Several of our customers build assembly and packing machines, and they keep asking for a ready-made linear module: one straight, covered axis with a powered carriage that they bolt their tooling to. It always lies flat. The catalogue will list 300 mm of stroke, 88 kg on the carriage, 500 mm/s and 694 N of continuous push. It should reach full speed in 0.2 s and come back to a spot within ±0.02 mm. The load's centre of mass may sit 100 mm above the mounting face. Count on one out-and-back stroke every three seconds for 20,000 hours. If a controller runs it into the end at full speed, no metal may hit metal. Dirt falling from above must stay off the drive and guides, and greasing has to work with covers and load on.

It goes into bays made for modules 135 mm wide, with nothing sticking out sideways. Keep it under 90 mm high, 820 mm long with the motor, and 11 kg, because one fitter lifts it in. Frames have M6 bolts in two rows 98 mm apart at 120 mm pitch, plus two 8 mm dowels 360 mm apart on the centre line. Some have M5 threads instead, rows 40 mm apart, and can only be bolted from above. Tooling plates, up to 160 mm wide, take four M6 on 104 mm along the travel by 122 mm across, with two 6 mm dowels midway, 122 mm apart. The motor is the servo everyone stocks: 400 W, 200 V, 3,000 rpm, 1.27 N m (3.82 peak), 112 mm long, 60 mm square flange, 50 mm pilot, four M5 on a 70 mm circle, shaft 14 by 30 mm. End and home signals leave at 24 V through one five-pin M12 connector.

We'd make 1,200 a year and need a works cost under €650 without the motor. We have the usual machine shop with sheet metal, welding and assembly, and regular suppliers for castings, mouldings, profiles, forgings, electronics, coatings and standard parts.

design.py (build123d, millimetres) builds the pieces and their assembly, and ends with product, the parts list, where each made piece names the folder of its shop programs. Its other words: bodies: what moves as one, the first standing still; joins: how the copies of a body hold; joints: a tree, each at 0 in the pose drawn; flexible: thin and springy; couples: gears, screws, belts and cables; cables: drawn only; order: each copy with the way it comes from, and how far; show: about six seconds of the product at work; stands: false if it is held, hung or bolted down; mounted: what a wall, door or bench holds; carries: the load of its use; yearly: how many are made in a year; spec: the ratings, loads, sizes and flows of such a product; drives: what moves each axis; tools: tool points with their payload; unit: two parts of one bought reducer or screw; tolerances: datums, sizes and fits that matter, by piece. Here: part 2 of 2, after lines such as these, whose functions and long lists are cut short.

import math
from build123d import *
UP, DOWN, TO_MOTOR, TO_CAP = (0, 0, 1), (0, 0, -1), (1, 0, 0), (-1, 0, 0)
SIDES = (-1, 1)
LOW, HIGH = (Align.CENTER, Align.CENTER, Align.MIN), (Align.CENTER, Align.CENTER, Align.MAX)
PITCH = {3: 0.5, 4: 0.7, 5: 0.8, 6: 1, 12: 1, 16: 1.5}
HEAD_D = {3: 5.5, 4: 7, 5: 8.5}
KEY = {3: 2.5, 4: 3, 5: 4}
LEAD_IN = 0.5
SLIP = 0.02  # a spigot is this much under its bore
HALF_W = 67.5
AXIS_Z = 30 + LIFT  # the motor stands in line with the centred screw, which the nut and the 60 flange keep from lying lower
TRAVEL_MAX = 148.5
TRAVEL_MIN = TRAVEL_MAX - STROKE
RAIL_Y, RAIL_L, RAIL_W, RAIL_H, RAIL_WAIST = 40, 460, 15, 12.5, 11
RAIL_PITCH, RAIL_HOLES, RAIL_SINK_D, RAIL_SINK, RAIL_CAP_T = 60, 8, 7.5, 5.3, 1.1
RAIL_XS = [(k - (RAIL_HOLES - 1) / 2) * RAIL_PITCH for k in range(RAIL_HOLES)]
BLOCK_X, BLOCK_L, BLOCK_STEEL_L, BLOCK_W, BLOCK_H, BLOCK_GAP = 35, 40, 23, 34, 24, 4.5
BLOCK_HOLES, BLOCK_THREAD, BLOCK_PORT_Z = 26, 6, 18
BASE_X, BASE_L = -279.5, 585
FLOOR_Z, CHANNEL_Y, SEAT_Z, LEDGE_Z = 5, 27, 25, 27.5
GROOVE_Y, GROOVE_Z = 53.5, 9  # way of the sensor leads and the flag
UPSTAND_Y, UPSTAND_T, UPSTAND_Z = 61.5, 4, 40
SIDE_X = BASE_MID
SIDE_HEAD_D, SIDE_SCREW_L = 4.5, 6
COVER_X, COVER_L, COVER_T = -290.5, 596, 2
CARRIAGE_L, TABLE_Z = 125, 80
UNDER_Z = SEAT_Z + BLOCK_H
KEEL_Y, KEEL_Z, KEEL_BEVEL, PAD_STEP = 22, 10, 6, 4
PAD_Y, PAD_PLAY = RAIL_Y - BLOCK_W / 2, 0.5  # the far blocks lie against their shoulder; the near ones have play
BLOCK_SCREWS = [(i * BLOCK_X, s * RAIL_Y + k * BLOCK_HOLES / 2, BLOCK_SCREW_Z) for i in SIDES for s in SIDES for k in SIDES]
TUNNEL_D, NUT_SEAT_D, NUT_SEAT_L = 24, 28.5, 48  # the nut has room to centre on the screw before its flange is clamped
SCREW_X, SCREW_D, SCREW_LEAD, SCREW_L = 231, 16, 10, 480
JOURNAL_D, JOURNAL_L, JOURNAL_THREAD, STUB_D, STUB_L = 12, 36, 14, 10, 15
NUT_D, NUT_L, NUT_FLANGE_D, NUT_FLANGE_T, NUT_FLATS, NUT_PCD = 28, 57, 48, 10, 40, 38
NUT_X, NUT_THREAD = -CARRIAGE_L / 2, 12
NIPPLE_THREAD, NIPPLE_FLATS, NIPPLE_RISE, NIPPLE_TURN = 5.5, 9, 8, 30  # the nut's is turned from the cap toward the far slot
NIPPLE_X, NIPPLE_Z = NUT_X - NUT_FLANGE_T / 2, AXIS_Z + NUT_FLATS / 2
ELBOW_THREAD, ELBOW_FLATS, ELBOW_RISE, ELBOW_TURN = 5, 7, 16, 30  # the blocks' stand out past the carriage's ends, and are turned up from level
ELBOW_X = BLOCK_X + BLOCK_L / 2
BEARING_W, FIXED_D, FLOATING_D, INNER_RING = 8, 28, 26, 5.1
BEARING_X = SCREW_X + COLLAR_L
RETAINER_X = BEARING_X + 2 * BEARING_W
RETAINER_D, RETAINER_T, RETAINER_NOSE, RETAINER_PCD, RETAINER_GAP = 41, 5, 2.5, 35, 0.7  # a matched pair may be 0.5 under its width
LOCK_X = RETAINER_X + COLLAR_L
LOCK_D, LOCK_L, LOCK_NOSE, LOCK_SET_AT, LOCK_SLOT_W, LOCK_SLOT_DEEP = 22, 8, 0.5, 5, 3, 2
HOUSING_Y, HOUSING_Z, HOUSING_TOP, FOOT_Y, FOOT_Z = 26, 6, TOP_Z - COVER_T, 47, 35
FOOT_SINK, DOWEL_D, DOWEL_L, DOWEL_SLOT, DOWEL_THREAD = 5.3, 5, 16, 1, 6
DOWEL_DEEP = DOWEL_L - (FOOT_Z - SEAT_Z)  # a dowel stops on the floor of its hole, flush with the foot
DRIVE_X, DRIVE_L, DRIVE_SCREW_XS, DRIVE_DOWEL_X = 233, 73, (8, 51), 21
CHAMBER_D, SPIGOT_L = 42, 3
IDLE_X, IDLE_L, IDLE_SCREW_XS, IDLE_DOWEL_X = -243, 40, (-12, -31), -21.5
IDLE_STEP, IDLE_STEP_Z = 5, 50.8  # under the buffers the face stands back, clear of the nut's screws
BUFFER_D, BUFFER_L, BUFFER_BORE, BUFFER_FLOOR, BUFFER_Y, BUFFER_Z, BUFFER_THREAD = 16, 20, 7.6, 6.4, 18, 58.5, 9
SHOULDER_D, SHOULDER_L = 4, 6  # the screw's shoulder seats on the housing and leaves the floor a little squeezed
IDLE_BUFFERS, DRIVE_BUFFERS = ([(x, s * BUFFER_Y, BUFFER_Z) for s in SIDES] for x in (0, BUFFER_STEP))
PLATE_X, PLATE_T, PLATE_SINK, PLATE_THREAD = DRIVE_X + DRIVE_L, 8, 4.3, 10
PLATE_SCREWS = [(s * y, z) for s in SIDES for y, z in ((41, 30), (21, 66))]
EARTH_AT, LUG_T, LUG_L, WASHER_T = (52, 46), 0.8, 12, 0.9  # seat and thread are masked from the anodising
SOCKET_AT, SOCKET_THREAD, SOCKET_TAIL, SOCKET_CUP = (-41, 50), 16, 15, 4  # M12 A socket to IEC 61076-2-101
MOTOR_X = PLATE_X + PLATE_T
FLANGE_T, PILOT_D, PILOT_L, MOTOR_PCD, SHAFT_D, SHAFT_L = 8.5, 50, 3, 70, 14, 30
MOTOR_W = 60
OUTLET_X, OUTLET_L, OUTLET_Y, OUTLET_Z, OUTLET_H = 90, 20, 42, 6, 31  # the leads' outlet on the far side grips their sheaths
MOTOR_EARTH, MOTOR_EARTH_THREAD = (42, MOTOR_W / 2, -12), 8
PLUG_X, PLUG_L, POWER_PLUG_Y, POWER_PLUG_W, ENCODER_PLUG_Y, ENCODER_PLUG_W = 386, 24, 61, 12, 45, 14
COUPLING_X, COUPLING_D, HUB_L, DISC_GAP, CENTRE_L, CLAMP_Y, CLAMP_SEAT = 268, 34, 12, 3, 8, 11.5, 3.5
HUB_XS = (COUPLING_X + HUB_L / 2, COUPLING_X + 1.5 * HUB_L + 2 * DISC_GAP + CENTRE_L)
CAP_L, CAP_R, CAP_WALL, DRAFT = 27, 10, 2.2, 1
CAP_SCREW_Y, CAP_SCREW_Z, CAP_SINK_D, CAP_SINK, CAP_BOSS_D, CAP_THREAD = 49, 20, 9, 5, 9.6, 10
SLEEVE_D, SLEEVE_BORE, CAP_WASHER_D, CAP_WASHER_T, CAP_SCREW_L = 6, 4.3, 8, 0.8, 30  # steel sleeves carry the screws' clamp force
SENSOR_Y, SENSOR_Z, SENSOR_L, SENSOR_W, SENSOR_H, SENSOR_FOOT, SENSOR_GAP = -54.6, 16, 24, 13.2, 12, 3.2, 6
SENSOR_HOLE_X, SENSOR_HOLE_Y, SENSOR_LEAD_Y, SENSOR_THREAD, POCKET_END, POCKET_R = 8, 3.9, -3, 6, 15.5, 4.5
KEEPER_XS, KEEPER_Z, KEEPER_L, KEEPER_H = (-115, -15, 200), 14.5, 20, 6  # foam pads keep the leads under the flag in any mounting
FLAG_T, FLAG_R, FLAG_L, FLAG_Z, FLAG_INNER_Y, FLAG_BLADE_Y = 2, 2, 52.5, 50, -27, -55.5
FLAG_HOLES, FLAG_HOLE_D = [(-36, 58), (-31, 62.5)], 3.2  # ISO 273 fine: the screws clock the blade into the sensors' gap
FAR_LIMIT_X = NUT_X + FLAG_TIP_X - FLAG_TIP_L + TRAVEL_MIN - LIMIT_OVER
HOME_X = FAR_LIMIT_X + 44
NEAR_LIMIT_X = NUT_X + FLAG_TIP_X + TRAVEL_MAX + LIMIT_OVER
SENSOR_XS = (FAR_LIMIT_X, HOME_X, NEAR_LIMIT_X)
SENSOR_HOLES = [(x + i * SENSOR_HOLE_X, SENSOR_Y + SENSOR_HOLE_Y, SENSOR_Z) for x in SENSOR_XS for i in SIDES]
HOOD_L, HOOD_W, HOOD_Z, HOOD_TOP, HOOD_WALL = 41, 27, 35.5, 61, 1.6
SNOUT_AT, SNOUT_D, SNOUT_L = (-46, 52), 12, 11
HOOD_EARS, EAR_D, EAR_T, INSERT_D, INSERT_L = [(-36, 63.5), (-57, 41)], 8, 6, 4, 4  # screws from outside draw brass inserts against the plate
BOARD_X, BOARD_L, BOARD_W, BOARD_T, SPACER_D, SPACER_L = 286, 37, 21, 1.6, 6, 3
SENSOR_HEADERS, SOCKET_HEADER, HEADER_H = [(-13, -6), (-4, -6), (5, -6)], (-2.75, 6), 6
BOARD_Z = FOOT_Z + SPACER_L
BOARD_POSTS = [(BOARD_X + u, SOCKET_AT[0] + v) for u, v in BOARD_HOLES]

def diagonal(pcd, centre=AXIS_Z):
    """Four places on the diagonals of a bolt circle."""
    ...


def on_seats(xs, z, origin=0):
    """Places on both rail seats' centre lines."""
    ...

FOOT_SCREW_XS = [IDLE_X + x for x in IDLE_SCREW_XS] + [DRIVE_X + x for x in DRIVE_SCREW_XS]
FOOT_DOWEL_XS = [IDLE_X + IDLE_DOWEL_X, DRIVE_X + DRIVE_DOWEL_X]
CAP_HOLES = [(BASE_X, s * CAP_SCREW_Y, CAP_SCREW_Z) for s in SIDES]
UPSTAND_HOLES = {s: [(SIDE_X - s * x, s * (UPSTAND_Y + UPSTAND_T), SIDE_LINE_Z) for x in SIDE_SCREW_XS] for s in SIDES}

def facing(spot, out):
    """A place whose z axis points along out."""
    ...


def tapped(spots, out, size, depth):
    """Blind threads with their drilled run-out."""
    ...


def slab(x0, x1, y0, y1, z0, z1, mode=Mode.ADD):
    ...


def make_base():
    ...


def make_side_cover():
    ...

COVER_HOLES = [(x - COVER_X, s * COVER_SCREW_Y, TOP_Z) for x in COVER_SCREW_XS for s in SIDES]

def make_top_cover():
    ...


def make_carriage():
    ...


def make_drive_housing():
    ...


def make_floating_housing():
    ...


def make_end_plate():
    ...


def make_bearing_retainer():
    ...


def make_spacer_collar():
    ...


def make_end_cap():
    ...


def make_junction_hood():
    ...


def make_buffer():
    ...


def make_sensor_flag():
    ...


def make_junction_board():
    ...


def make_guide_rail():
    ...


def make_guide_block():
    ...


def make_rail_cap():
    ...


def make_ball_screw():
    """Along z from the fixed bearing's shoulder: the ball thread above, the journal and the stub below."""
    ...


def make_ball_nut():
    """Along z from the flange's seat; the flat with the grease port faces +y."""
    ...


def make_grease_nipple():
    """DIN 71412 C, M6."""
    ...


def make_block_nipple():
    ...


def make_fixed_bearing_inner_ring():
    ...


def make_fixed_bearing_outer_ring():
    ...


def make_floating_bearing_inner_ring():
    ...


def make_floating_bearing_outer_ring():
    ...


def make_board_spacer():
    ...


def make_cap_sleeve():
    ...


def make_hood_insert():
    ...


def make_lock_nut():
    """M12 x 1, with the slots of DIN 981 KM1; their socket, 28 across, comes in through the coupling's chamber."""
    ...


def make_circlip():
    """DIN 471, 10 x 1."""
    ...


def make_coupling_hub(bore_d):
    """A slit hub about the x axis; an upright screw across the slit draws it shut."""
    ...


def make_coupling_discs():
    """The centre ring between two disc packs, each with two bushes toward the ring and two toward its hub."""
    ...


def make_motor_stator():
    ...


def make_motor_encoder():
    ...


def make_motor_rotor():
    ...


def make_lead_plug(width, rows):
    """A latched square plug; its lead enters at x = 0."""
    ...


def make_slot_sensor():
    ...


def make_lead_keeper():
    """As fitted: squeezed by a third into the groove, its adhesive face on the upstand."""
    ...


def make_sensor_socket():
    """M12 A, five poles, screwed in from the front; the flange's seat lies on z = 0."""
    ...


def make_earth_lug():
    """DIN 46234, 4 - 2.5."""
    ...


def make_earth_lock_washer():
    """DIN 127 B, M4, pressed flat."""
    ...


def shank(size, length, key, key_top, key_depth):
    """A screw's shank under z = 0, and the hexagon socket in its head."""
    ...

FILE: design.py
def make_cap_screw(size, length):
    """ISO 4762."""
    with BuildPart() as screw:
        Cylinder(HEAD_D[size] / 2, size, align=LOW)
        chamfer(screw.edges().sort_by(Axis.Z)[-1], size / 10)
        shank(size, length, KEY[size], size, 0.55 * size)
    return screw.part


def make_end_cap_screw():
    """ISO 4762 with a captive washer, whose underside lies on z = 0."""
    with BuildPart() as screw:
        Cylinder(CAP_WASHER_D / 2, CAP_WASHER_T, align=LOW)
        with Locations((0, 0, CAP_WASHER_T)):
            add(make_cap_screw(4, CAP_SCREW_L))
    return screw.part


def make_cover_screw():
    """ISO 7380, M5 x 10."""
    with BuildPart() as screw:
        with BuildSketch(Plane.XZ):
            with BuildLine():
                Polyline((1.9, 2.75), (0, 2.75), (0, 0), (4.75, 0), (4.75, 0.4))
                RadiusArc((1.9, 2.75), (4.75, 0.4), 5)
            make_face()
        revolve(axis=Axis.Z)
        shank(5, 10, 3, 2.75, 1.7)
    return screw.part


def make_side_screw():
    """Countersunk M3 with a small head."""
    with BuildPart() as screw:
        Cone(3 / 2, SIDE_HEAD_D / 2, (SIDE_HEAD_D - 3) / 2, align=HIGH)
        shank(3, SIDE_SCREW_L, 1.5, 0, 1.5)
    return screw.part


def make_buffer_screw():
    """Shoulder screw 4 x 6, M3."""
    with BuildPart() as screw:
        with Locations((0, 0, SHOULDER_L)):
            Cylinder(HEAD_D[4] / 2, 3, align=LOW)
        chamfer(screw.edges().sort_by(Axis.Z)[-1], 0.3)
        Cylinder(SHOULDER_D / 2, SHOULDER_L, align=LOW)
        shank(3, 7, 2, SHOULDER_L + 3, 1.5)
    return screw.part


def make_set_screw():
    """M3 x 4 with a brass tip."""
    with BuildPart() as screw:
        shank(3, 4, 1.5, 0, 1.6)
    return screw.part


def make_dowel():
    """DIN 7979 D: a puller screws into its top, and a flat lets the air out of the blind hole."""
    with BuildPart() as dowel:
        Cylinder(DOWEL_D / 2, DOWEL_L, align=LOW)
        chamfer(dowel.edges().filter_by(GeomType.CIRCLE), LEAD_IN)
        tapped([(0, 0, DOWEL_L)], UP, 3, DOWEL_THREAD)
        slab(-1, 1, DOWEL_D / 2 - 0.1, DOWEL_D, 0, DOWEL_L, Mode.SUBTRACT)
    return dowel.part


BUFFER_PLACES = [facing((origin + x, y, z), out) for origin, spots, out in ((IDLE_X, IDLE_BUFFERS, TO_MOTOR), (DRIVE_X, DRIVE_BUFFERS, TO_CAP)) for x, y, z in spots]
ELBOW_PLACES = [facing((i * ELBOW_X, s * RAIL_Y, SEAT_Z + BLOCK_PORT_Z), (i, 0, 0)) * Rot(0, 0, i * (90 - s * (90 - ELBOW_TURN))) for s in SIDES for i in SIDES]
EARTH_PLACES = [facing((MOTOR_X, *EARTH_AT), TO_MOTOR), Pos(MOTOR_X, 0, AXIS_Z) * facing(MOTOR_EARTH, (0, 1, 0)) * Rot(0, 0, -90)]
TAIL_X = SCREW_X - SCREW_L

if __name__ == "__main__":
    def on_axis(x, out=TO_MOTOR):
        return facing((x, 0, AXIS_Z), out)

    side_cover, rail, block, rail_cap = make_side_cover(), make_guide_rail(), make_guide_block(), make_rail_cap()
    collar, buffer, sensor, dowel = make_spacer_collar(), make_buffer(), make_slot_sensor(), make_dowel()
    fixed_inner, fixed_outer = make_fixed_bearing_inner_ring(), make_fixed_bearing_outer_ring()
    spacer, keeper, sleeve, insert = make_board_spacer(), make_lead_keeper(), make_cap_sleeve(), make_hood_insert()
    block_nipple, lug, lock_washer = make_block_nipple(), make_earth_lug(), make_earth_lock_washer()
    cover_screw, side_screw, buffer_screw, end_cap_screw = make_cover_screw(), make_side_screw(), make_buffer_screw(), make_end_cap_screw()
    m3x8, m3x10, m3x25 = (make_cap_screw(3, length) for length in (8, 10, 25))
    m4x8, m4x12, m4x16 = (make_cap_screw(4, length) for length in (8, 12, 16))
    m5x16, m5x20 = (make_cap_screw(5, length) for length in (16, 20))
    assembly = Compound(children=[
        Location() * make_base(),  # Base-1
        *[Location((SIDE_X, 0, 0), turn) * side_cover for turn in (0, 180)],  # Side cover
        Location((COVER_X, 0, 0)) * make_top_cover(),  # Top cover-1
        Location((BASE_X, 0, 0)) * make_end_cap(),  # End cap-1
        Location((PLATE_X, 0, 0)) * make_end_plate(),  # End plate-1
        Location((DRIVE_X, 0, 0)) * make_drive_housing(),  # Drive housing-1
        Location((IDLE_X, 0, 0)) * make_floating_housing(),  # Floating housing-1
        Location() * make_carriage(),  # Carriage-1
        Location((NUT_X, 0, 0)) * make_sensor_flag(),  # Sensor flag-1
        *[Location((0, s * RAIL_Y, SEAT_Z)) * rail for s in SIDES],  # Guide rail
        *[Location((i * BLOCK_X, s * RAIL_Y, SEAT_Z), 90 - 90 * i) * block for s in SIDES for i in SIDES],  # Guide block
        *[place * block_nipple for place in ELBOW_PLACES],  # Block nipple
        *[Location(spot) * rail_cap for spot in on_seats(RAIL_XS, SEAT_Z + RAIL_H)],  # Rail cap
        on_axis(SCREW_X, TO_CAP) * make_ball_screw(),  # Ball screw-1
        on_axis(NUT_X) * make_ball_nut(),  # Ball nut-1
        Location((NIPPLE_X, 0, NIPPLE_Z), 180 - NIPPLE_TURN) * make_grease_nipple(),  # Grease nipple-1
        *[on_axis(BEARING_X + k * BEARING_W) * fixed_inner for k in range(2)],  # Fixed bearing inner ring
        *[on_axis(BEARING_X + k * BEARING_W) * fixed_outer for k in range(2)],  # Fixed bearing outer ring
        on_axis(TAIL_X, TO_CAP) * make_floating_bearing_inner_ring(),  # Floating bearing inner ring-1
        on_axis(TAIL_X, TO_CAP) * make_floating_bearing_outer_ring(),  # Floating bearing outer ring-1
        on_axis(TAIL_X - BEARING_W, TO_CAP) * make_circlip(),  # Circlip-1
        *[on_axis(x) * collar for x in (SCREW_X, RETAINER_X)],  # Spacer collar
        on_axis(RETAINER_X) * make_bearing_retainer(),  # Bearing retainer-1
        on_axis(LOCK_X) * make_lock_nut(),  # Lock nut-1
        Location((LOCK_X + LOCK_SET_AT, 0, AXIS_Z + JOURNAL_D / 2 + 4)) * make_set_screw(),  # Set screw-1
        Location((HUB_XS[0], 0, AXIS_Z)) * make_coupling_hub(STUB_D),  # Coupling output hub-1
        Location((sum(HUB_XS) / 2, 0, AXIS_Z)) * make_coupling_discs(),  # Coupling discs-1
        Location((HUB_XS[1], 0, AXIS_Z)) * make_coupling_hub(SHAFT_D),  # Coupling input hub-1
        Location((MOTOR_X, 0, AXIS_Z)) * make_motor_stator(),  # Motor stator-1
        Location((MOTOR_X, 0, AXIS_Z)) * make_motor_rotor(),  # Motor rotor-1
        Location((MOTOR_X, 0, AXIS_Z)) * make_motor_encoder(),  # Motor encoder-1
        Location((PLUG_X, POWER_PLUG_Y, 0)) * make_lead_plug(POWER_PLUG_W, 2),  # Power plug-1
        Location((PLUG_X, ENCODER_PLUG_Y, 0)) * make_lead_plug(ENCODER_PLUG_W, 3),  # Encoder plug-1
        *[place * buffer for place in BUFFER_PLACES],  # Buffer
        *[Location((x, SENSOR_Y, SENSOR_Z)) * sensor for x in SENSOR_XS],  # Slot sensor
        *[Location((x, -(GROOVE_Y + UPSTAND_Y) / 2, KEEPER_Z)) * keeper for x in KEEPER_XS],  # Lead keeper
        Location((BOARD_X, SOCKET_AT[0], BOARD_Z)) * make_junction_board(),  # Junction board-1
        *[Location((x, y, FOOT_Z)) * spacer for x, y in BOARD_POSTS],  # Board spacer
        Location((PLATE_X, 0, 0)) * make_junction_hood(),  # Junction hood-1
        *[facing((PLATE_X, y, z), TO_MOTOR) * insert for y, z in HOOD_EARS],  # Hood insert
        facing((MOTOR_X, *SOCKET_AT), TO_MOTOR) * make_sensor_socket(),  # Sensor socket-1
        *[place * lug for place in EARTH_PLACES],  # Earth lug
        *[place * Pos(0, 0, LUG_T) * lock_washer for place in EARTH_PLACES],  # Earth lock washer
        *[place * Pos(0, 0, LUG_T + WASHER_T) * m4x8 for place in EARTH_PLACES],  # Earth screw
        *[Location(spot) * m4x16 for spot in on_seats(RAIL_XS, SEAT_Z + RAIL_H - RAIL_SINK)],  # Rail screw
        *[Location(spot) * m4x12 for spot in BLOCK_SCREWS],  # Block screw
        *[facing((NUT_X - NUT_FLANGE_T, y, z), TO_CAP) * m5x20 for y, z in diagonal(NUT_PCD)],  # Flange screw
        *[facing((NUT_X - FLAG_T, y, z), TO_CAP) * m3x8 for y, z in FLAG_HOLES],  # Flag screw
        *[Location(spot) * m5x16 for spot in on_seats(FOOT_SCREW_XS, FOOT_Z - FOOT_SINK)],  # Housing screw
        *[Location(spot) * dowel for spot in on_seats(FOOT_DOWEL_XS, SEAT_Z - DOWEL_DEEP)],  # Dowel
        *[facing((DRIVE_X, y, z), TO_CAP) * m3x25 for y, z in diagonal(RETAINER_PCD)],  # Retainer screw
        *[place * buffer_screw for place in BUFFER_PLACES],  # Buffer screw
        *[Location((x, CLAMP_Y, AXIS_Z + CLAMP_SEAT)) * m3x10 for x in HUB_XS],  # Clamp screw
        *[facing((MOTOR_X - PLATE_SINK, y, z), TO_MOTOR) * m4x12 for y, z in PLATE_SCREWS],  # Plate screw
        *[facing((MOTOR_X + FLANGE_T, y, z), TO_MOTOR) * m5x16 for y, z in diagonal(MOTOR_PCD)],  # Motor screw
        *[Location((x, y, z + SENSOR_FOOT)) * m3x8 for x, y, z in SENSOR_HOLES],  # Sensor screw
        *[Location((x, y, BOARD_Z + BOARD_T)) * m3x10 for x, y in BOARD_POSTS],  # Board screw
        *[facing((MOTOR_X - PLATE_SINK, y, z), TO_MOTOR) * m3x8 for y, z in HOOD_EARS],  # Hood screw
        *[facing((x, s * HALF_W, z), (0, s, 0)) * side_screw for s in SIDES for x, _, z in UPSTAND_HOLES[s]],  # Side screw
        *[Location((COVER_X + x, y, z)) * cover_screw for x, y, z in COVER_HOLES],  # Cover screw
        *[facing(spot, TO_CAP) * sleeve for spot in CAP_HOLES],  # Cap sleeve
        *[facing((x - CAP_L + CAP_SINK, y, z), TO_CAP) * end_cap_screw for x, y, z in CAP_HOLES],  # End cap screw
    ])


# ---------------------------------------------------------------- product

def copies(name, count):
    return [f"{name}-{k + 1}" for k in range(count)]


def put(what, way, travel):
    return {"put": what if isinstance(what, list) else [what], "from": way, "travel": travel}


def thread(male, d, start, end, pitch=None):
    return {"male": male, "d": d, "pitch": pitch or PITCH[d], "from": start, "to": end}


def cable(d, finish, *points):
    return {"d": d, "finish": finish, "through": [["frame", spot, way] for spot, way in points]}


def header_top(header):
    return BOARD_X + header[0], SOCKET_AT[0] + header[1], BOARD_Z + BOARD_T + HEADER_H


def motor_lead(d, z, plug_y, plug_z):
    """From the motor's outlet in a half turn to its plug, which lies open toward the cabinet's cable."""
    y = OUTLET_Y - 5
    across = (0, plug_y - y, plug_z - z)
    return cable(d, "black rubber", ((MOTOR_X + OUTLET_X, y, z), TO_CAP), ((PLUG_X, y, z), TO_CAP),
                 ((PLUG_X - math.hypot(*across) / 2, (y + plug_y) / 2, (z + plug_z) / 2), across), ((PLUG_X, plug_y, plug_z), TO_MOTOR))


def sensor_lead(x, lane, snout, header):
    """From a sensor down into its lane of the groove, up beyond the carriage's reach, and through the snout to its header."""
    (lane_y, lane_z), y, z = lane, SNOUT_AT[0] + snout[0], SNOUT_AT[1] + snout[1]
    mouth = PLATE_X - HOOD_L - SNOUT_L
    return cable(2.4, "dark grey rubber",
                 ((x + SENSOR_L / 2, SENSOR_Y + SENSOR_LEAD_Y, SENSOR_Z + SENSOR_FOOT / 2), TO_MOTOR), ((x + 32, lane_y, lane_z), TO_MOTOR),
                 ((mouth - 34, lane_y, lane_z), TO_MOTOR), ((mouth - 6 - lane_z, lane_y, 32), UP), ((mouth, y, z), TO_MOTOR),
                 ((PLATE_X - HOOD_L - 3, y, z), TO_MOTOR), (header_top(header), (1, 0, -1)))


GUIDE = "profile rail and carriage 15, low, short blocks, 460 long, black chromed, 5.35 kN, static 9.4 kN"
BALL_SCREW = "ball screw and nut 16 x 10, thread 480 long, 10.8 kN"
FIXED_BEARING = "angular contact ball bearing 7001 2RS, 12 x 28 x 8, matched back to back"
COUPLING = "double disc coupling 34 x 38 with clamp hubs, bores 10 and 14, 5 N m, offset 0.18"
MOTOR = "AC servo motor 400 W 200 V 2.8 A, 1.27 N m, peak 3.82 N m, 3000 rpm, flange 60, with 2500 line encoder"
SILVER, DARK = "silver anodised aluminium", "#4a4c4e anodised aluminium"
CAP_SCREWS = {"Rail screw": "M4x16", "Block screw": "M4x12", "Flange screw": "M5x20", "Flag screw": "M3x8", "Housing screw": "M5x16",
              "Retainer screw": "M3x25", "Clamp screw": "M3x10", "Plate screw": "M4x12", "Motor screw": "M5x16",
              "Sensor screw": "M3x8", "Board screw": "M3x10", "Hood screw": "M3x8"}
COUPLING_PARTS = ["Coupling output hub-1", "Coupling discs-1", "Coupling input hub-1"]
SLIDE_PARTS = ["Carriage-1", *copies("Guide block", 4), *copies("Block nipple", 4), *copies("Block screw", 8)]
SLID_ASIDE = {"aside": {copy: [2 * RAIL_PITCH, 0, 0] for copy in SLIDE_PARTS}}
OPEN_HOLES, COVERED_HOLES = ([k + 1 for k, x in enumerate(RAIL_XS) if (abs(x) < CARRIAGE_L / 2) == covered] for covered in (False, True))
HUB_THREAD = [thread(False, 3, [0, CLAMP_Y, -0.5], [0, CLAMP_Y, -10])]

product = {
    "name": "Single-axis robot: semi-enclosed ball-screw linear module, 135 wide, 300 stroke",
    "yearly": 1200,
    "pieces": {
        "Base": {"folder": "base", "material": "aluminium 6063-T6", "finish": SILVER},
        "Side cover": {"folder": "side_cover", "material": "aluminium 6063-T6", "finish": SILVER},
        "Top cover": {"folder": "top_cover", "material": "aluminium 6063-T6", "finish": SILVER},
        "Carriage": {"folder": "carriage", "material": "aluminium 6063-T6", "finish": SILVER},
        "End plate": {"folder": "end_plate", "material": "aluminium 6061-T6", "finish": SILVER},
        "Drive housing": {"folder": "drive_housing", "material": "aluminium 6061-T6", "finish": DARK},
        "Floating housing": {"folder": "floating_housing", "material": "aluminium 6061-T6", "finish": DARK},
        "End cap": {"folder": "end_cap", "material": "ABS", "finish": "black plastic"},
        "Junction hood": {"folder": "junction_hood", "material": "ABS", "finish": "black plastic"},
        "Buffer": {"folder": "buffer", "material": "TPU", "finish": "black rubber"},
        "Sensor flag": {"folder": "sensor_flag", "material": "structural steel S355", "finish": "black paint"},
        "Bearing retainer": {"folder": "bearing_retainer", "material": "steel C45", "finish": "blackened steel"},
        "Spacer collar": {"folder": "spacer_collar", "material": "steel C45", "finish": "blackened steel"},
        "Junction board": {"folder": "junction_board", "material": "FR4", "finish": "black"},
        "Guide rail": {"bought": GUIDE, "material": "bearing steel", "finish": "#4a4c4e steel", "grams": 575},
        "Guide block": {"bought": GUIDE, "material": "bearing steel", "finish": "ground steel", "grams": 90,
                        "threads": [*[thread(False, 4, [0, k * BLOCK_HOLES / 2, BLOCK_H], [0, k * BLOCK_HOLES / 2, BLOCK_H - BLOCK_THREAD]) for k in SIDES],
                                    thread(False, 4, [BLOCK_L / 2, 0, BLOCK_PORT_Z], [BLOCK_L / 2 - ELBOW_THREAD - 1.5, 0, BLOCK_PORT_Z])]},
        "Block nipple": {"bought": "long grease nipple M4 for guide blocks, 90 degrees, 16 to the head, cone head DIN 71412", "material": "steel", "finish": "blackened steel",
                         "grams": 8, "threads": [thread(True, 4, [0, 0, -ELBOW_THREAD], [0, 0, 0])]},
        "Rail cap": {"bought": "bolt hole cap C4, 7.5 x 1.1", "material": "acetal (POM)", "finish": "#4a4c4e plastic", "grams": 0.1},
        "Ball screw": {"bought": BALL_SCREW, "material": "bearing steel", "finish": "bright steel", "grams": 742,
                       "threads": [thread(True, SCREW_D, [0, 0, 0], [0, 0, SCREW_L], SCREW_LEAD),
                                   thread(True, JOURNAL_D, [0, 0, -JOURNAL_L], [0, 0, JOURNAL_THREAD - JOURNAL_L])]},
        "Ball nut": {"bought": BALL_SCREW, "material": "bearing steel", "finish": "grey steel", "grams": 241,
                     "threads": [thread(False, SCREW_D, [0, 0, -NUT_FLANGE_T], [0, 0, NUT_L - NUT_FLANGE_T], SCREW_LEAD),
                                 thread(False, 6, [0, NUT_FLATS / 2, -NUT_FLANGE_T / 2], [0, NUT_FLATS / 2 - NIPPLE_THREAD - 2, -NUT_FLANGE_T / 2])]},
        "Grease nipple": {"bought": "grease nipple M6, DIN 71412 C, 90 degrees", "material": "zinc steel", "finish": "zinc steel", "grams": 8.3,
                          "threads": [thread(True, 6, [0, 0, -NIPPLE_THREAD], [0, 0, 0])]},
        "Fixed bearing inner ring": {"bought": FIXED_BEARING, "material": "bearing steel", "finish": "ground steel", "grams": 7},
        "Fixed bearing outer ring": {"bought": FIXED_BEARING, "material": "bearing steel", "finish": "ground steel", "grams": 15},
        "Floating bearing inner ring": {"bought": "BEARING 6000"},
        "Floating bearing outer ring": {"bought": "BEARING 6000"},
        "Lock nut": {"bought": "slotted precision bearing lock nut M12 x 1, 22 x 8, radial locking", "material": "steel", "finish": "blackened steel", "grams": 14,
                     "threads": [thread(False, JOURNAL_D, [0, 0, 0], [0, 0, LOCK_L]), thread(False, 3, [0, LOCK_D / 2, LOCK_SET_AT], [0, JOURNAL_D / 2, LOCK_SET_AT])]},
        "Circlip": {"bought": "shaft circlip DIN 471 10 x 1, groove 9.6 x 1.1", "material": "spring steel", "finish": "blackened spring steel", "grams": 0.4, "flexible": True},
        "Coupling output hub": {"bought": COUPLING, "material": "aluminium", "finish": "aluminium", "grams": 25, "threads": HUB_THREAD},
        "Coupling discs": {"bought": COUPLING, "material": "stainless steel", "finish": "stainless steel", "grams": 27},
        "Coupling input hub": {"bought": COUPLING, "material": "aluminium", "finish": "aluminium", "grams": 23, "threads": HUB_THREAD},
        "Motor stator": {"bought": MOTOR, "material": "aluminium", "finish": "black paint", "grams": 730,
                         "threads": [thread(False, 4, MOTOR_EARTH, [MOTOR_EARTH[0], MOTOR_W / 2 - MOTOR_EARTH_THREAD, MOTOR_EARTH[2]])]},
        "Motor rotor": {"bought": MOTOR, "material": "steel", "finish": "bright steel", "grams": 340},
        "Motor encoder": {"bought": MOTOR, "material": "PBT-GF30", "finish": "black plastic", "grams": 130},
        "Power plug": {"bought": "keyed lead plug, 4 poles, 4.2 pitch, 600 V 9 A", "material": "PA6", "finish": "black plastic", "grams": 5},
        "Encoder plug": {"bought": "keyed lead plug, 9 poles, 4.2 pitch", "material": "PA6", "finish": "black plastic", "grams": 7},
        "Slot sensor": {"bought": "slot photo sensor, gap 6, NPN light-on, 24 V 15 mA, with lead and JST GH plug", "material": "PBT-GF30", "finish": "black plastic", "grams": 3},
        "Lead keeper": {"bought": "self-adhesive EPDM foam strip, 20 wide, 12 thick, cut 6 long", "material": "foam", "finish": "black foam", "grams": 0.2},
        "Sensor socket": {"bought": "circular connector M12 A, 5 pins, panel, screw-in, 60 V, 4 A, with lead and JST GH plug", "material": "brass, nickel plated", "finish": "nickel", "grams": 21,
                          "threads": [thread(True, SOCKET_THREAD, [0, 0, -SOCKET_TAIL], [0, 0, 0])]},
        "Earth lug": {"bought": "ring terminal M4, bare, 1.5 mm2", "material": "copper", "finish": "tin", "grams": 1},
        "Earth lock washer": {"bought": "spring lock washer DIN 127 B M4, 4.1 x 7.6 x 0.9", "material": "spring steel", "finish": "zinc steel", "grams": 0.2},
        "Board spacer": {"bought": "spacer sleeve 3.2 x 6 x 3", "material": "brass", "finish": "nickel", "grams": 0.5},
        "Set screw": {"bought": "brass-tipped socket set screw M3, 4 long", "material": "steel", "finish": "blackened steel", "grams": 0.2,
                      "threads": [thread(True, 3, [0, 0, 0], [0, 0, -4])]},
        "Side screw": {"bought": "small-head countersunk socket screw M3 x 6, head 4.5", "material": "steel", "finish": "blackened steel", "grams": 0.4,
                       "threads": [thread(True, 3, [0, 0, -0.8], [0, 0, -SIDE_SCREW_L])]},
        "Buffer screw": {"bought": "shoulder screw 4 x 6, M3, 12.9", "material": "alloy steel 12.9", "finish": "blackened steel", "grams": 1.7,
                         "threads": [thread(True, 3, [0, 0, 0], [0, 0, -7])]},
        "Cover screw": {"bought": "ISO7380 M5x10", "finish": "stainless steel"},
        "End cap screw": {"bought": "socket cap screw M4 x 30 with captive washer 8 x 0.8", "material": "steel", "finish": "zinc steel", "grams": 4,
                          "threads": [thread(True, 4, [0, 0, CAP_WASHER_T - 10], [0, 0, CAP_WASHER_T - CAP_SCREW_L])]},
        "Cap sleeve": {"bought": "spacer sleeve 4.3 x 6 x 22", "material": "steel", "finish": "zinc steel", "grams": 2.4},
        "Hood insert": {"bought": f"INSERT M3x{INSERT_L}"},
        "Earth screw": {"bought": "ISO4762 M4x8", "finish": "zinc steel"},
        "Dowel": {"bought": "pull dowel pin 5 m6 x 16, tapped, with air flat, DIN 7979 D", "material": "hardened steel", "finish": "ground steel", "grams": 2.1},
        **{name: {"bought": f"ISO4762 {size}", "finish": "blackened steel"} for name, size in CAP_SCREWS.items()},
    },
    "bodies": {
        "frame": ["Base-1"],
        "carriage": [*SLIDE_PARTS, "Ball nut-1", "Grease nipple-1", "Sensor flag-1", *copies("Flange screw", 4), *copies("Flag screw", 2)],
        "spindle": ["Ball screw-1", *copies("Fixed bearing inner ring", 2), "Floating bearing inner ring-1", "Circlip-1", *copies("Spacer collar", 2),
                    "Lock nut-1", "Set screw-1", *COUPLING_PARTS, *copies("Clamp screw", 2), "Motor rotor-1"],
    },
    "joins": [
        ["Circlip-1", "Ball screw-1", "clamp"],  # it springs into its groove
        ["Coupling output hub-1", "Ball screw-1", "clamp"],
        ["Coupling input hub-1", "Motor rotor-1", "clamp"],
        *[[dowel, housing, "press"] for dowel, housing in zip(copies("Dowel", 4), 2 * ["Floating housing-1", "Drive housing-1"])],
        *[[insert, "Junction hood-1", "press"] for insert in copies("Hood insert", 2)],
        *[[keeper, "Base-1", "glue"] for keeper in copies("Lead keeper", 3)],
        *[[cap, f"Guide rail-{k // RAIL_HOLES + 1}", "press"] for k, cap in enumerate(copies("Rail cap", 2 * RAIL_HOLES))],
    ],
    "joints": [
        # The range is the controller's: the limit sensors trip 1 beyond it, the carriage meets the buffers 9 beyond it, and metal would meet at 19.
        {"name": "travel", "type": "slide", "on": "frame", "moves": "carriage", "at": [0, 0, UNDER_Z], "axis": TO_MOTOR, "range": [TRAVEL_MIN, TRAVEL_MAX]},
        {"name": "spindle", "type": "hinge", "on": "frame", "moves": "spindle", "at": [BEARING_X + BEARING_W, 0, AXIS_Z], "axis": TO_MOTOR},
    ],
    "couples": [{"follows": "spindle", "drive": "travel", "ratio": -360 / SCREW_LEAD, "between": ["Ball screw-1", "Ball nut-1"], "unit": True}],
    # 1.27 N m rated and 3.82 N m peak through a 10 mm lead at 87%; 3000 rpm gives 500 mm/s.
    "drives": [{"joint": "travel", "by": ["Motor stator-1", "Motor rotor-1"], "rated": 694, "peak": 2080, "speed": 500, "brake": False}],
    "tools": [{"on": "Carriage-1", "at": [0, 0, TABLE_Z], "payload_kg": 88}],
    # Supply rails, all from the user's cabinet:
    #   motor    200 V three-phase from the servo drive, 2.8 A rated, 8.4 A peak: power plug (U, V, W, PE), 4 x 0.75 mm2 lead
    #   encoder  5 V 0.2 A from the drive's encoder input: encoder plug, shielded lead
    #   sensors  24 V 0.05 A from the controller: M12 socket (1 +24 V, 3 0 V), junction board (fuse, reverse diode), a three-core lead each
    #   earth    PE core inside the motor lead's sheath to the motor's case; a 1.5 mm2 strap from the case to its own screw on the end plate
    # Far limit (Slot sensor-1), home (-2) and motor-end limit (-3) go to the drive's inputs on socket pins 2, 4 and 5; a broken lead reads as tripped.
    # The drive's electronic overload guards the winding. The cabinet's stop button is of category 1 (IEC 60204-1): the drive brakes at peak
    # current, 7 mm and 27 ms with full load, and safe torque off follows after 0.1 s. On a power cut the drive's dynamic brake shorts U, V and W.
    # There is no holding brake and no fan, and no cable moves.
    "cables": [
        sensor_lead(FAR_LIMIT_X, (-59, GROOVE_Z + 1.5), (-1.4, -0.8), SENSOR_HEADERS[0]),
        sensor_lead(HOME_X, (-56, GROOVE_Z + 1.5), (1.4, -0.8), SENSOR_HEADERS[1]),
        sensor_lead(NEAR_LIMIT_X, (-57.5, GROOVE_Z + 4), (0, 1.6), SENSOR_HEADERS[2]),
        cable(2.4, "blue rubber", ((MOTOR_X - SOCKET_TAIL - SOCKET_CUP, *SOCKET_AT), TO_CAP), (header_top(SOCKET_HEADER), (-2, 1, -1))),
        motor_lead(6, AXIS_Z + 16, POWER_PLUG_Y, POWER_PLUG_W / 2),
        motor_lead(5, AXIS_Z + 8, ENCODER_PLUG_Y, ENCODER_PLUG_W / 2),
        cable(2.6, "#8fb520 rubber", *[(tuple((place * Pos(0, -LUG_L, 2.3)).position), way) for place, way in zip(EARTH_PLACES, (DOWN, TO_MOTOR))]),
    ],
    # Medium thread lock goes on the screws of blocks, nut flange, flag, retainer and buffers, and on the set screw.
    # Torques in N m: lock nut 8; end cap screws 1.5, on their sleeves; hood screws 0.5, on their inserts.
    "order": [
        {"put": ["Base-1"]},
        put(copies("Guide rail", 2), UP, 40),
        put(copies("Rail screw", 2 * RAIL_HOLES)[RAIL_HOLES:], UP, 40),  # the far rail, against its shoulder
        put(copies("Rail cap", 2 * RAIL_HOLES)[RAIL_HOLES:], UP, 20),
        put(copies("Slot sensor", 3), UP, 40),  # from the far end on, each over the leads of those before it
        put(copies("Sensor screw", 6), UP, 40),
        put(copies("Lead keeper", 3), UP, 40),
        *[step for k, way in enumerate(2 * [TO_CAP, TO_MOTOR], 1) for step in (
            {"group": f"block {k}", "steps": [{"put": [f"Guide block-{k}"]}, put(f"Block nipple-{k}", way, 20)]},
            put(f"@block {k}", way, 300))],
        put("Carriage-1", UP, 60),
        put(copies("Block screw", 8), UP, 50),
        put([f"Rail screw-{k}" for k in OPEN_HOLES], UP, 40),  # the near rail, screw by screw as the carriage runs along it
        {**put([f"Rail screw-{k}" for k in COVERED_HOLES], UP, 40), **SLID_ASIDE},
        {**put([f"Rail cap-{k}" for k in COVERED_HOLES], UP, 20), **SLID_ASIDE},
        put([f"Rail cap-{k}" for k in OPEN_HOLES], UP, 20),
        {"group": "screw and nut", "steps": [{"put": ["Ball screw-1", "Ball nut-1"]}, put("Grease nipple-1", UP, 40)]},
        put("@screw and nut", TO_CAP, 580),
        put("Spacer collar-1", TO_MOTOR, 80),
        {"group": "fixed end", "steps": [
            {"put": ["Drive housing-1"]},
            put(["Fixed bearing inner ring-1", "Fixed bearing outer ring-1"], TO_MOTOR, 80),
            put(["Fixed bearing inner ring-2", "Fixed bearing outer ring-2"], TO_MOTOR, 80),
            put("Bearing retainer-1", TO_MOTOR, 80),
            put(copies("Retainer screw", 4), TO_CAP, 40),
            put(["Buffer-3", "Buffer-4"], TO_CAP, 30),
            put(["Buffer screw-3", "Buffer screw-4"], TO_CAP, 40)]},
        put("@fixed end", TO_MOTOR, 100),
        put("Spacer collar-2", TO_MOTOR, 70),
        put("Lock nut-1", TO_MOTOR, 70),
        put("Set screw-1", UP, 50),
        put(["Floating bearing inner ring-1", "Floating bearing outer ring-1"], TO_CAP, 50),
        put("Circlip-1", TO_CAP, 40),
        {"group": "floating end", "steps": [
            {"put": ["Floating housing-1"]},
            put(["Buffer-1", "Buffer-2"], TO_MOTOR, 30),
            put(["Buffer screw-1", "Buffer screw-2"], TO_MOTOR, 40)]},
        put("@floating end", TO_CAP, 70),
        put(copies("Dowel", 4), UP, 70),
        put(copies("Housing screw", 8), UP, 70),

        put(copies("Flange screw", 4), TO_CAP, 40),  # driven through the floating housing, with the carriage run up to it
        put("Sensor flag-1", UP, 60),
        put(copies("Flag screw", 2), TO_CAP, 60),  # tightened with a 2 mm feeler between the blade and the rebate's wall
        put(COUPLING_PARTS, TO_MOTOR, 50),
        put(copies("Board spacer", 2), UP, 50),
        put("Junction board-1", UP, 50),
        put(copies("Board screw", 2), UP, 50),
        put("End plate-1", TO_MOTOR, 30),
        put(copies("Plate screw", 4), TO_MOTOR, 30),
        put(["Sensor socket-1", "Earth lug-1"], TO_MOTOR, 30),
        put("Earth lock washer-1", TO_MOTOR, 30),
        put("Earth screw-1", TO_MOTOR, 30),
        {"group": "hood", "steps": [{"put": ["Junction hood-1"]}, put(copies("Hood insert", 2), TO_MOTOR, 20)]},
        put("@hood", UP, 50),  # over the four leads, which are plugged in first
        put(copies("Hood screw", 2), TO_MOTOR, 30),
        put(["Motor stator-1", "Motor rotor-1", "Motor encoder-1"], TO_MOTOR, 50),
        *[{"put": [screw], "path": [[20, 0, 0], [0, y, z]]} for screw, (y, z) in zip(copies("Motor screw", 4), diagonal(3 * MOTOR_PCD, 0))],
        put(copies("Clamp screw", 2), UP, 60),
        *[put(f"{name}-2", (0, 1, 0), 30) for name in ("Earth lug", "Earth lock washer", "Earth screw")],
        put(["Power plug-1", "Encoder plug-1"], TO_MOTOR, 50),  # they come on the motor's leads
        put("Side cover-1", (0, -1, 0), 20),
        put("Side cover-2", (0, 1, 0), 20),
        put(["Side screw-1", "Side screw-2"], (0, -1, 0), 20),
        put(["Side screw-3", "Side screw-4"], (0, 1, 0), 20),
        put("Top cover-1", TO_CAP, 600),
        put(copies("Cover screw", 4), UP, 30),
        put("End cap-1", TO_CAP, 40),
        put(copies("Cap sleeve", 2), TO_CAP, 40),
        put(copies("End cap screw", 2), TO_CAP, 50),
    ],
    "show": [
        {"move": {"travel": TRAVEL_MIN}, "seconds": 1.2},
        {"move": {"travel": TRAVEL_MAX}, "seconds": 2},
        {"move": {"travel": 95}, "seconds": 0.9},
        {"move": {"travel": 45}, "seconds": 0.9},
        {"move": {"travel": 0}, "seconds": 0.9},
    ],
    "carries": [{"on": ["Carriage-1"], "newtons": 863}],
    "stands": False,
    "mounted": ["Base-1"],
    "spec": {
        "grams": 9800,
        "size": [None, 2 * HALF_W, TABLE_Z], "volts": 200, "watts": 400, "rpm": 3000,
        "mates": [["End plate-1", f"PCD {MOTOR_PCD}"]],
        "loads": [{"on": "Carriage-1", "newtons": 694, "way": TO_MOTOR, "at": [0, 0, TABLE_Z]}],
    },
    "tolerances": {
        "Drive housing": {"general": "ISO 2768-mK", "datums": [[DRIVE_L, 0, BUFFER_Z], [DRIVE_L + SPIGOT_L / 2, 0, AXIS_Z + (PILOT_D - SLIP) / 2]],
                          "features": [{"at": [DRIVE_L + SPIGOT_L / 2, 0, AXIS_Z], "d": PILOT_D - SLIP, "size": "js7"},
                                       {"at": [BEARING_W, 0, AXIS_Z], "d": FIXED_D, "size": "H7", "position": 0.03, "ra": 0.8},
                                       {"at": [DRIVE_L / 2, RAIL_Y, SEAT_Z], "place": 0.025}]},
        "Floating housing": {"general": "ISO 2768-mK", "datums": [[-IDLE_L / 2, HOUSING_Y + 5, SEAT_Z], [0, 0, BUFFER_Z]],
                             "features": [{"at": [-IDLE_STEP - BEARING_W / 2, 0, AXIS_Z], "d": FLOATING_D, "size": "H7", "position": 0.05, "ra": 0.8}]},
        "Carriage": {"general": "ISO 2768-mK", "datums": [[0, RAIL_Y, UNDER_Z], [0, PAD_Y, UNDER_Z - PAD_STEP / 2]],
                     "features": [{"at": [NUT_X + NUT_SEAT_L / 2, 0, AXIS_Z], "d": NUT_SEAT_D, "size": "H10", "position": 0.1}]},
        "End plate": {"general": "ISO 2768-mK", "datums": [[0, 0, BUFFER_Z]], "features": [{"at": [PLATE_T / 2, 0, AXIS_Z], "d": PILOT_D, "size": "H7"}]},
    },
}
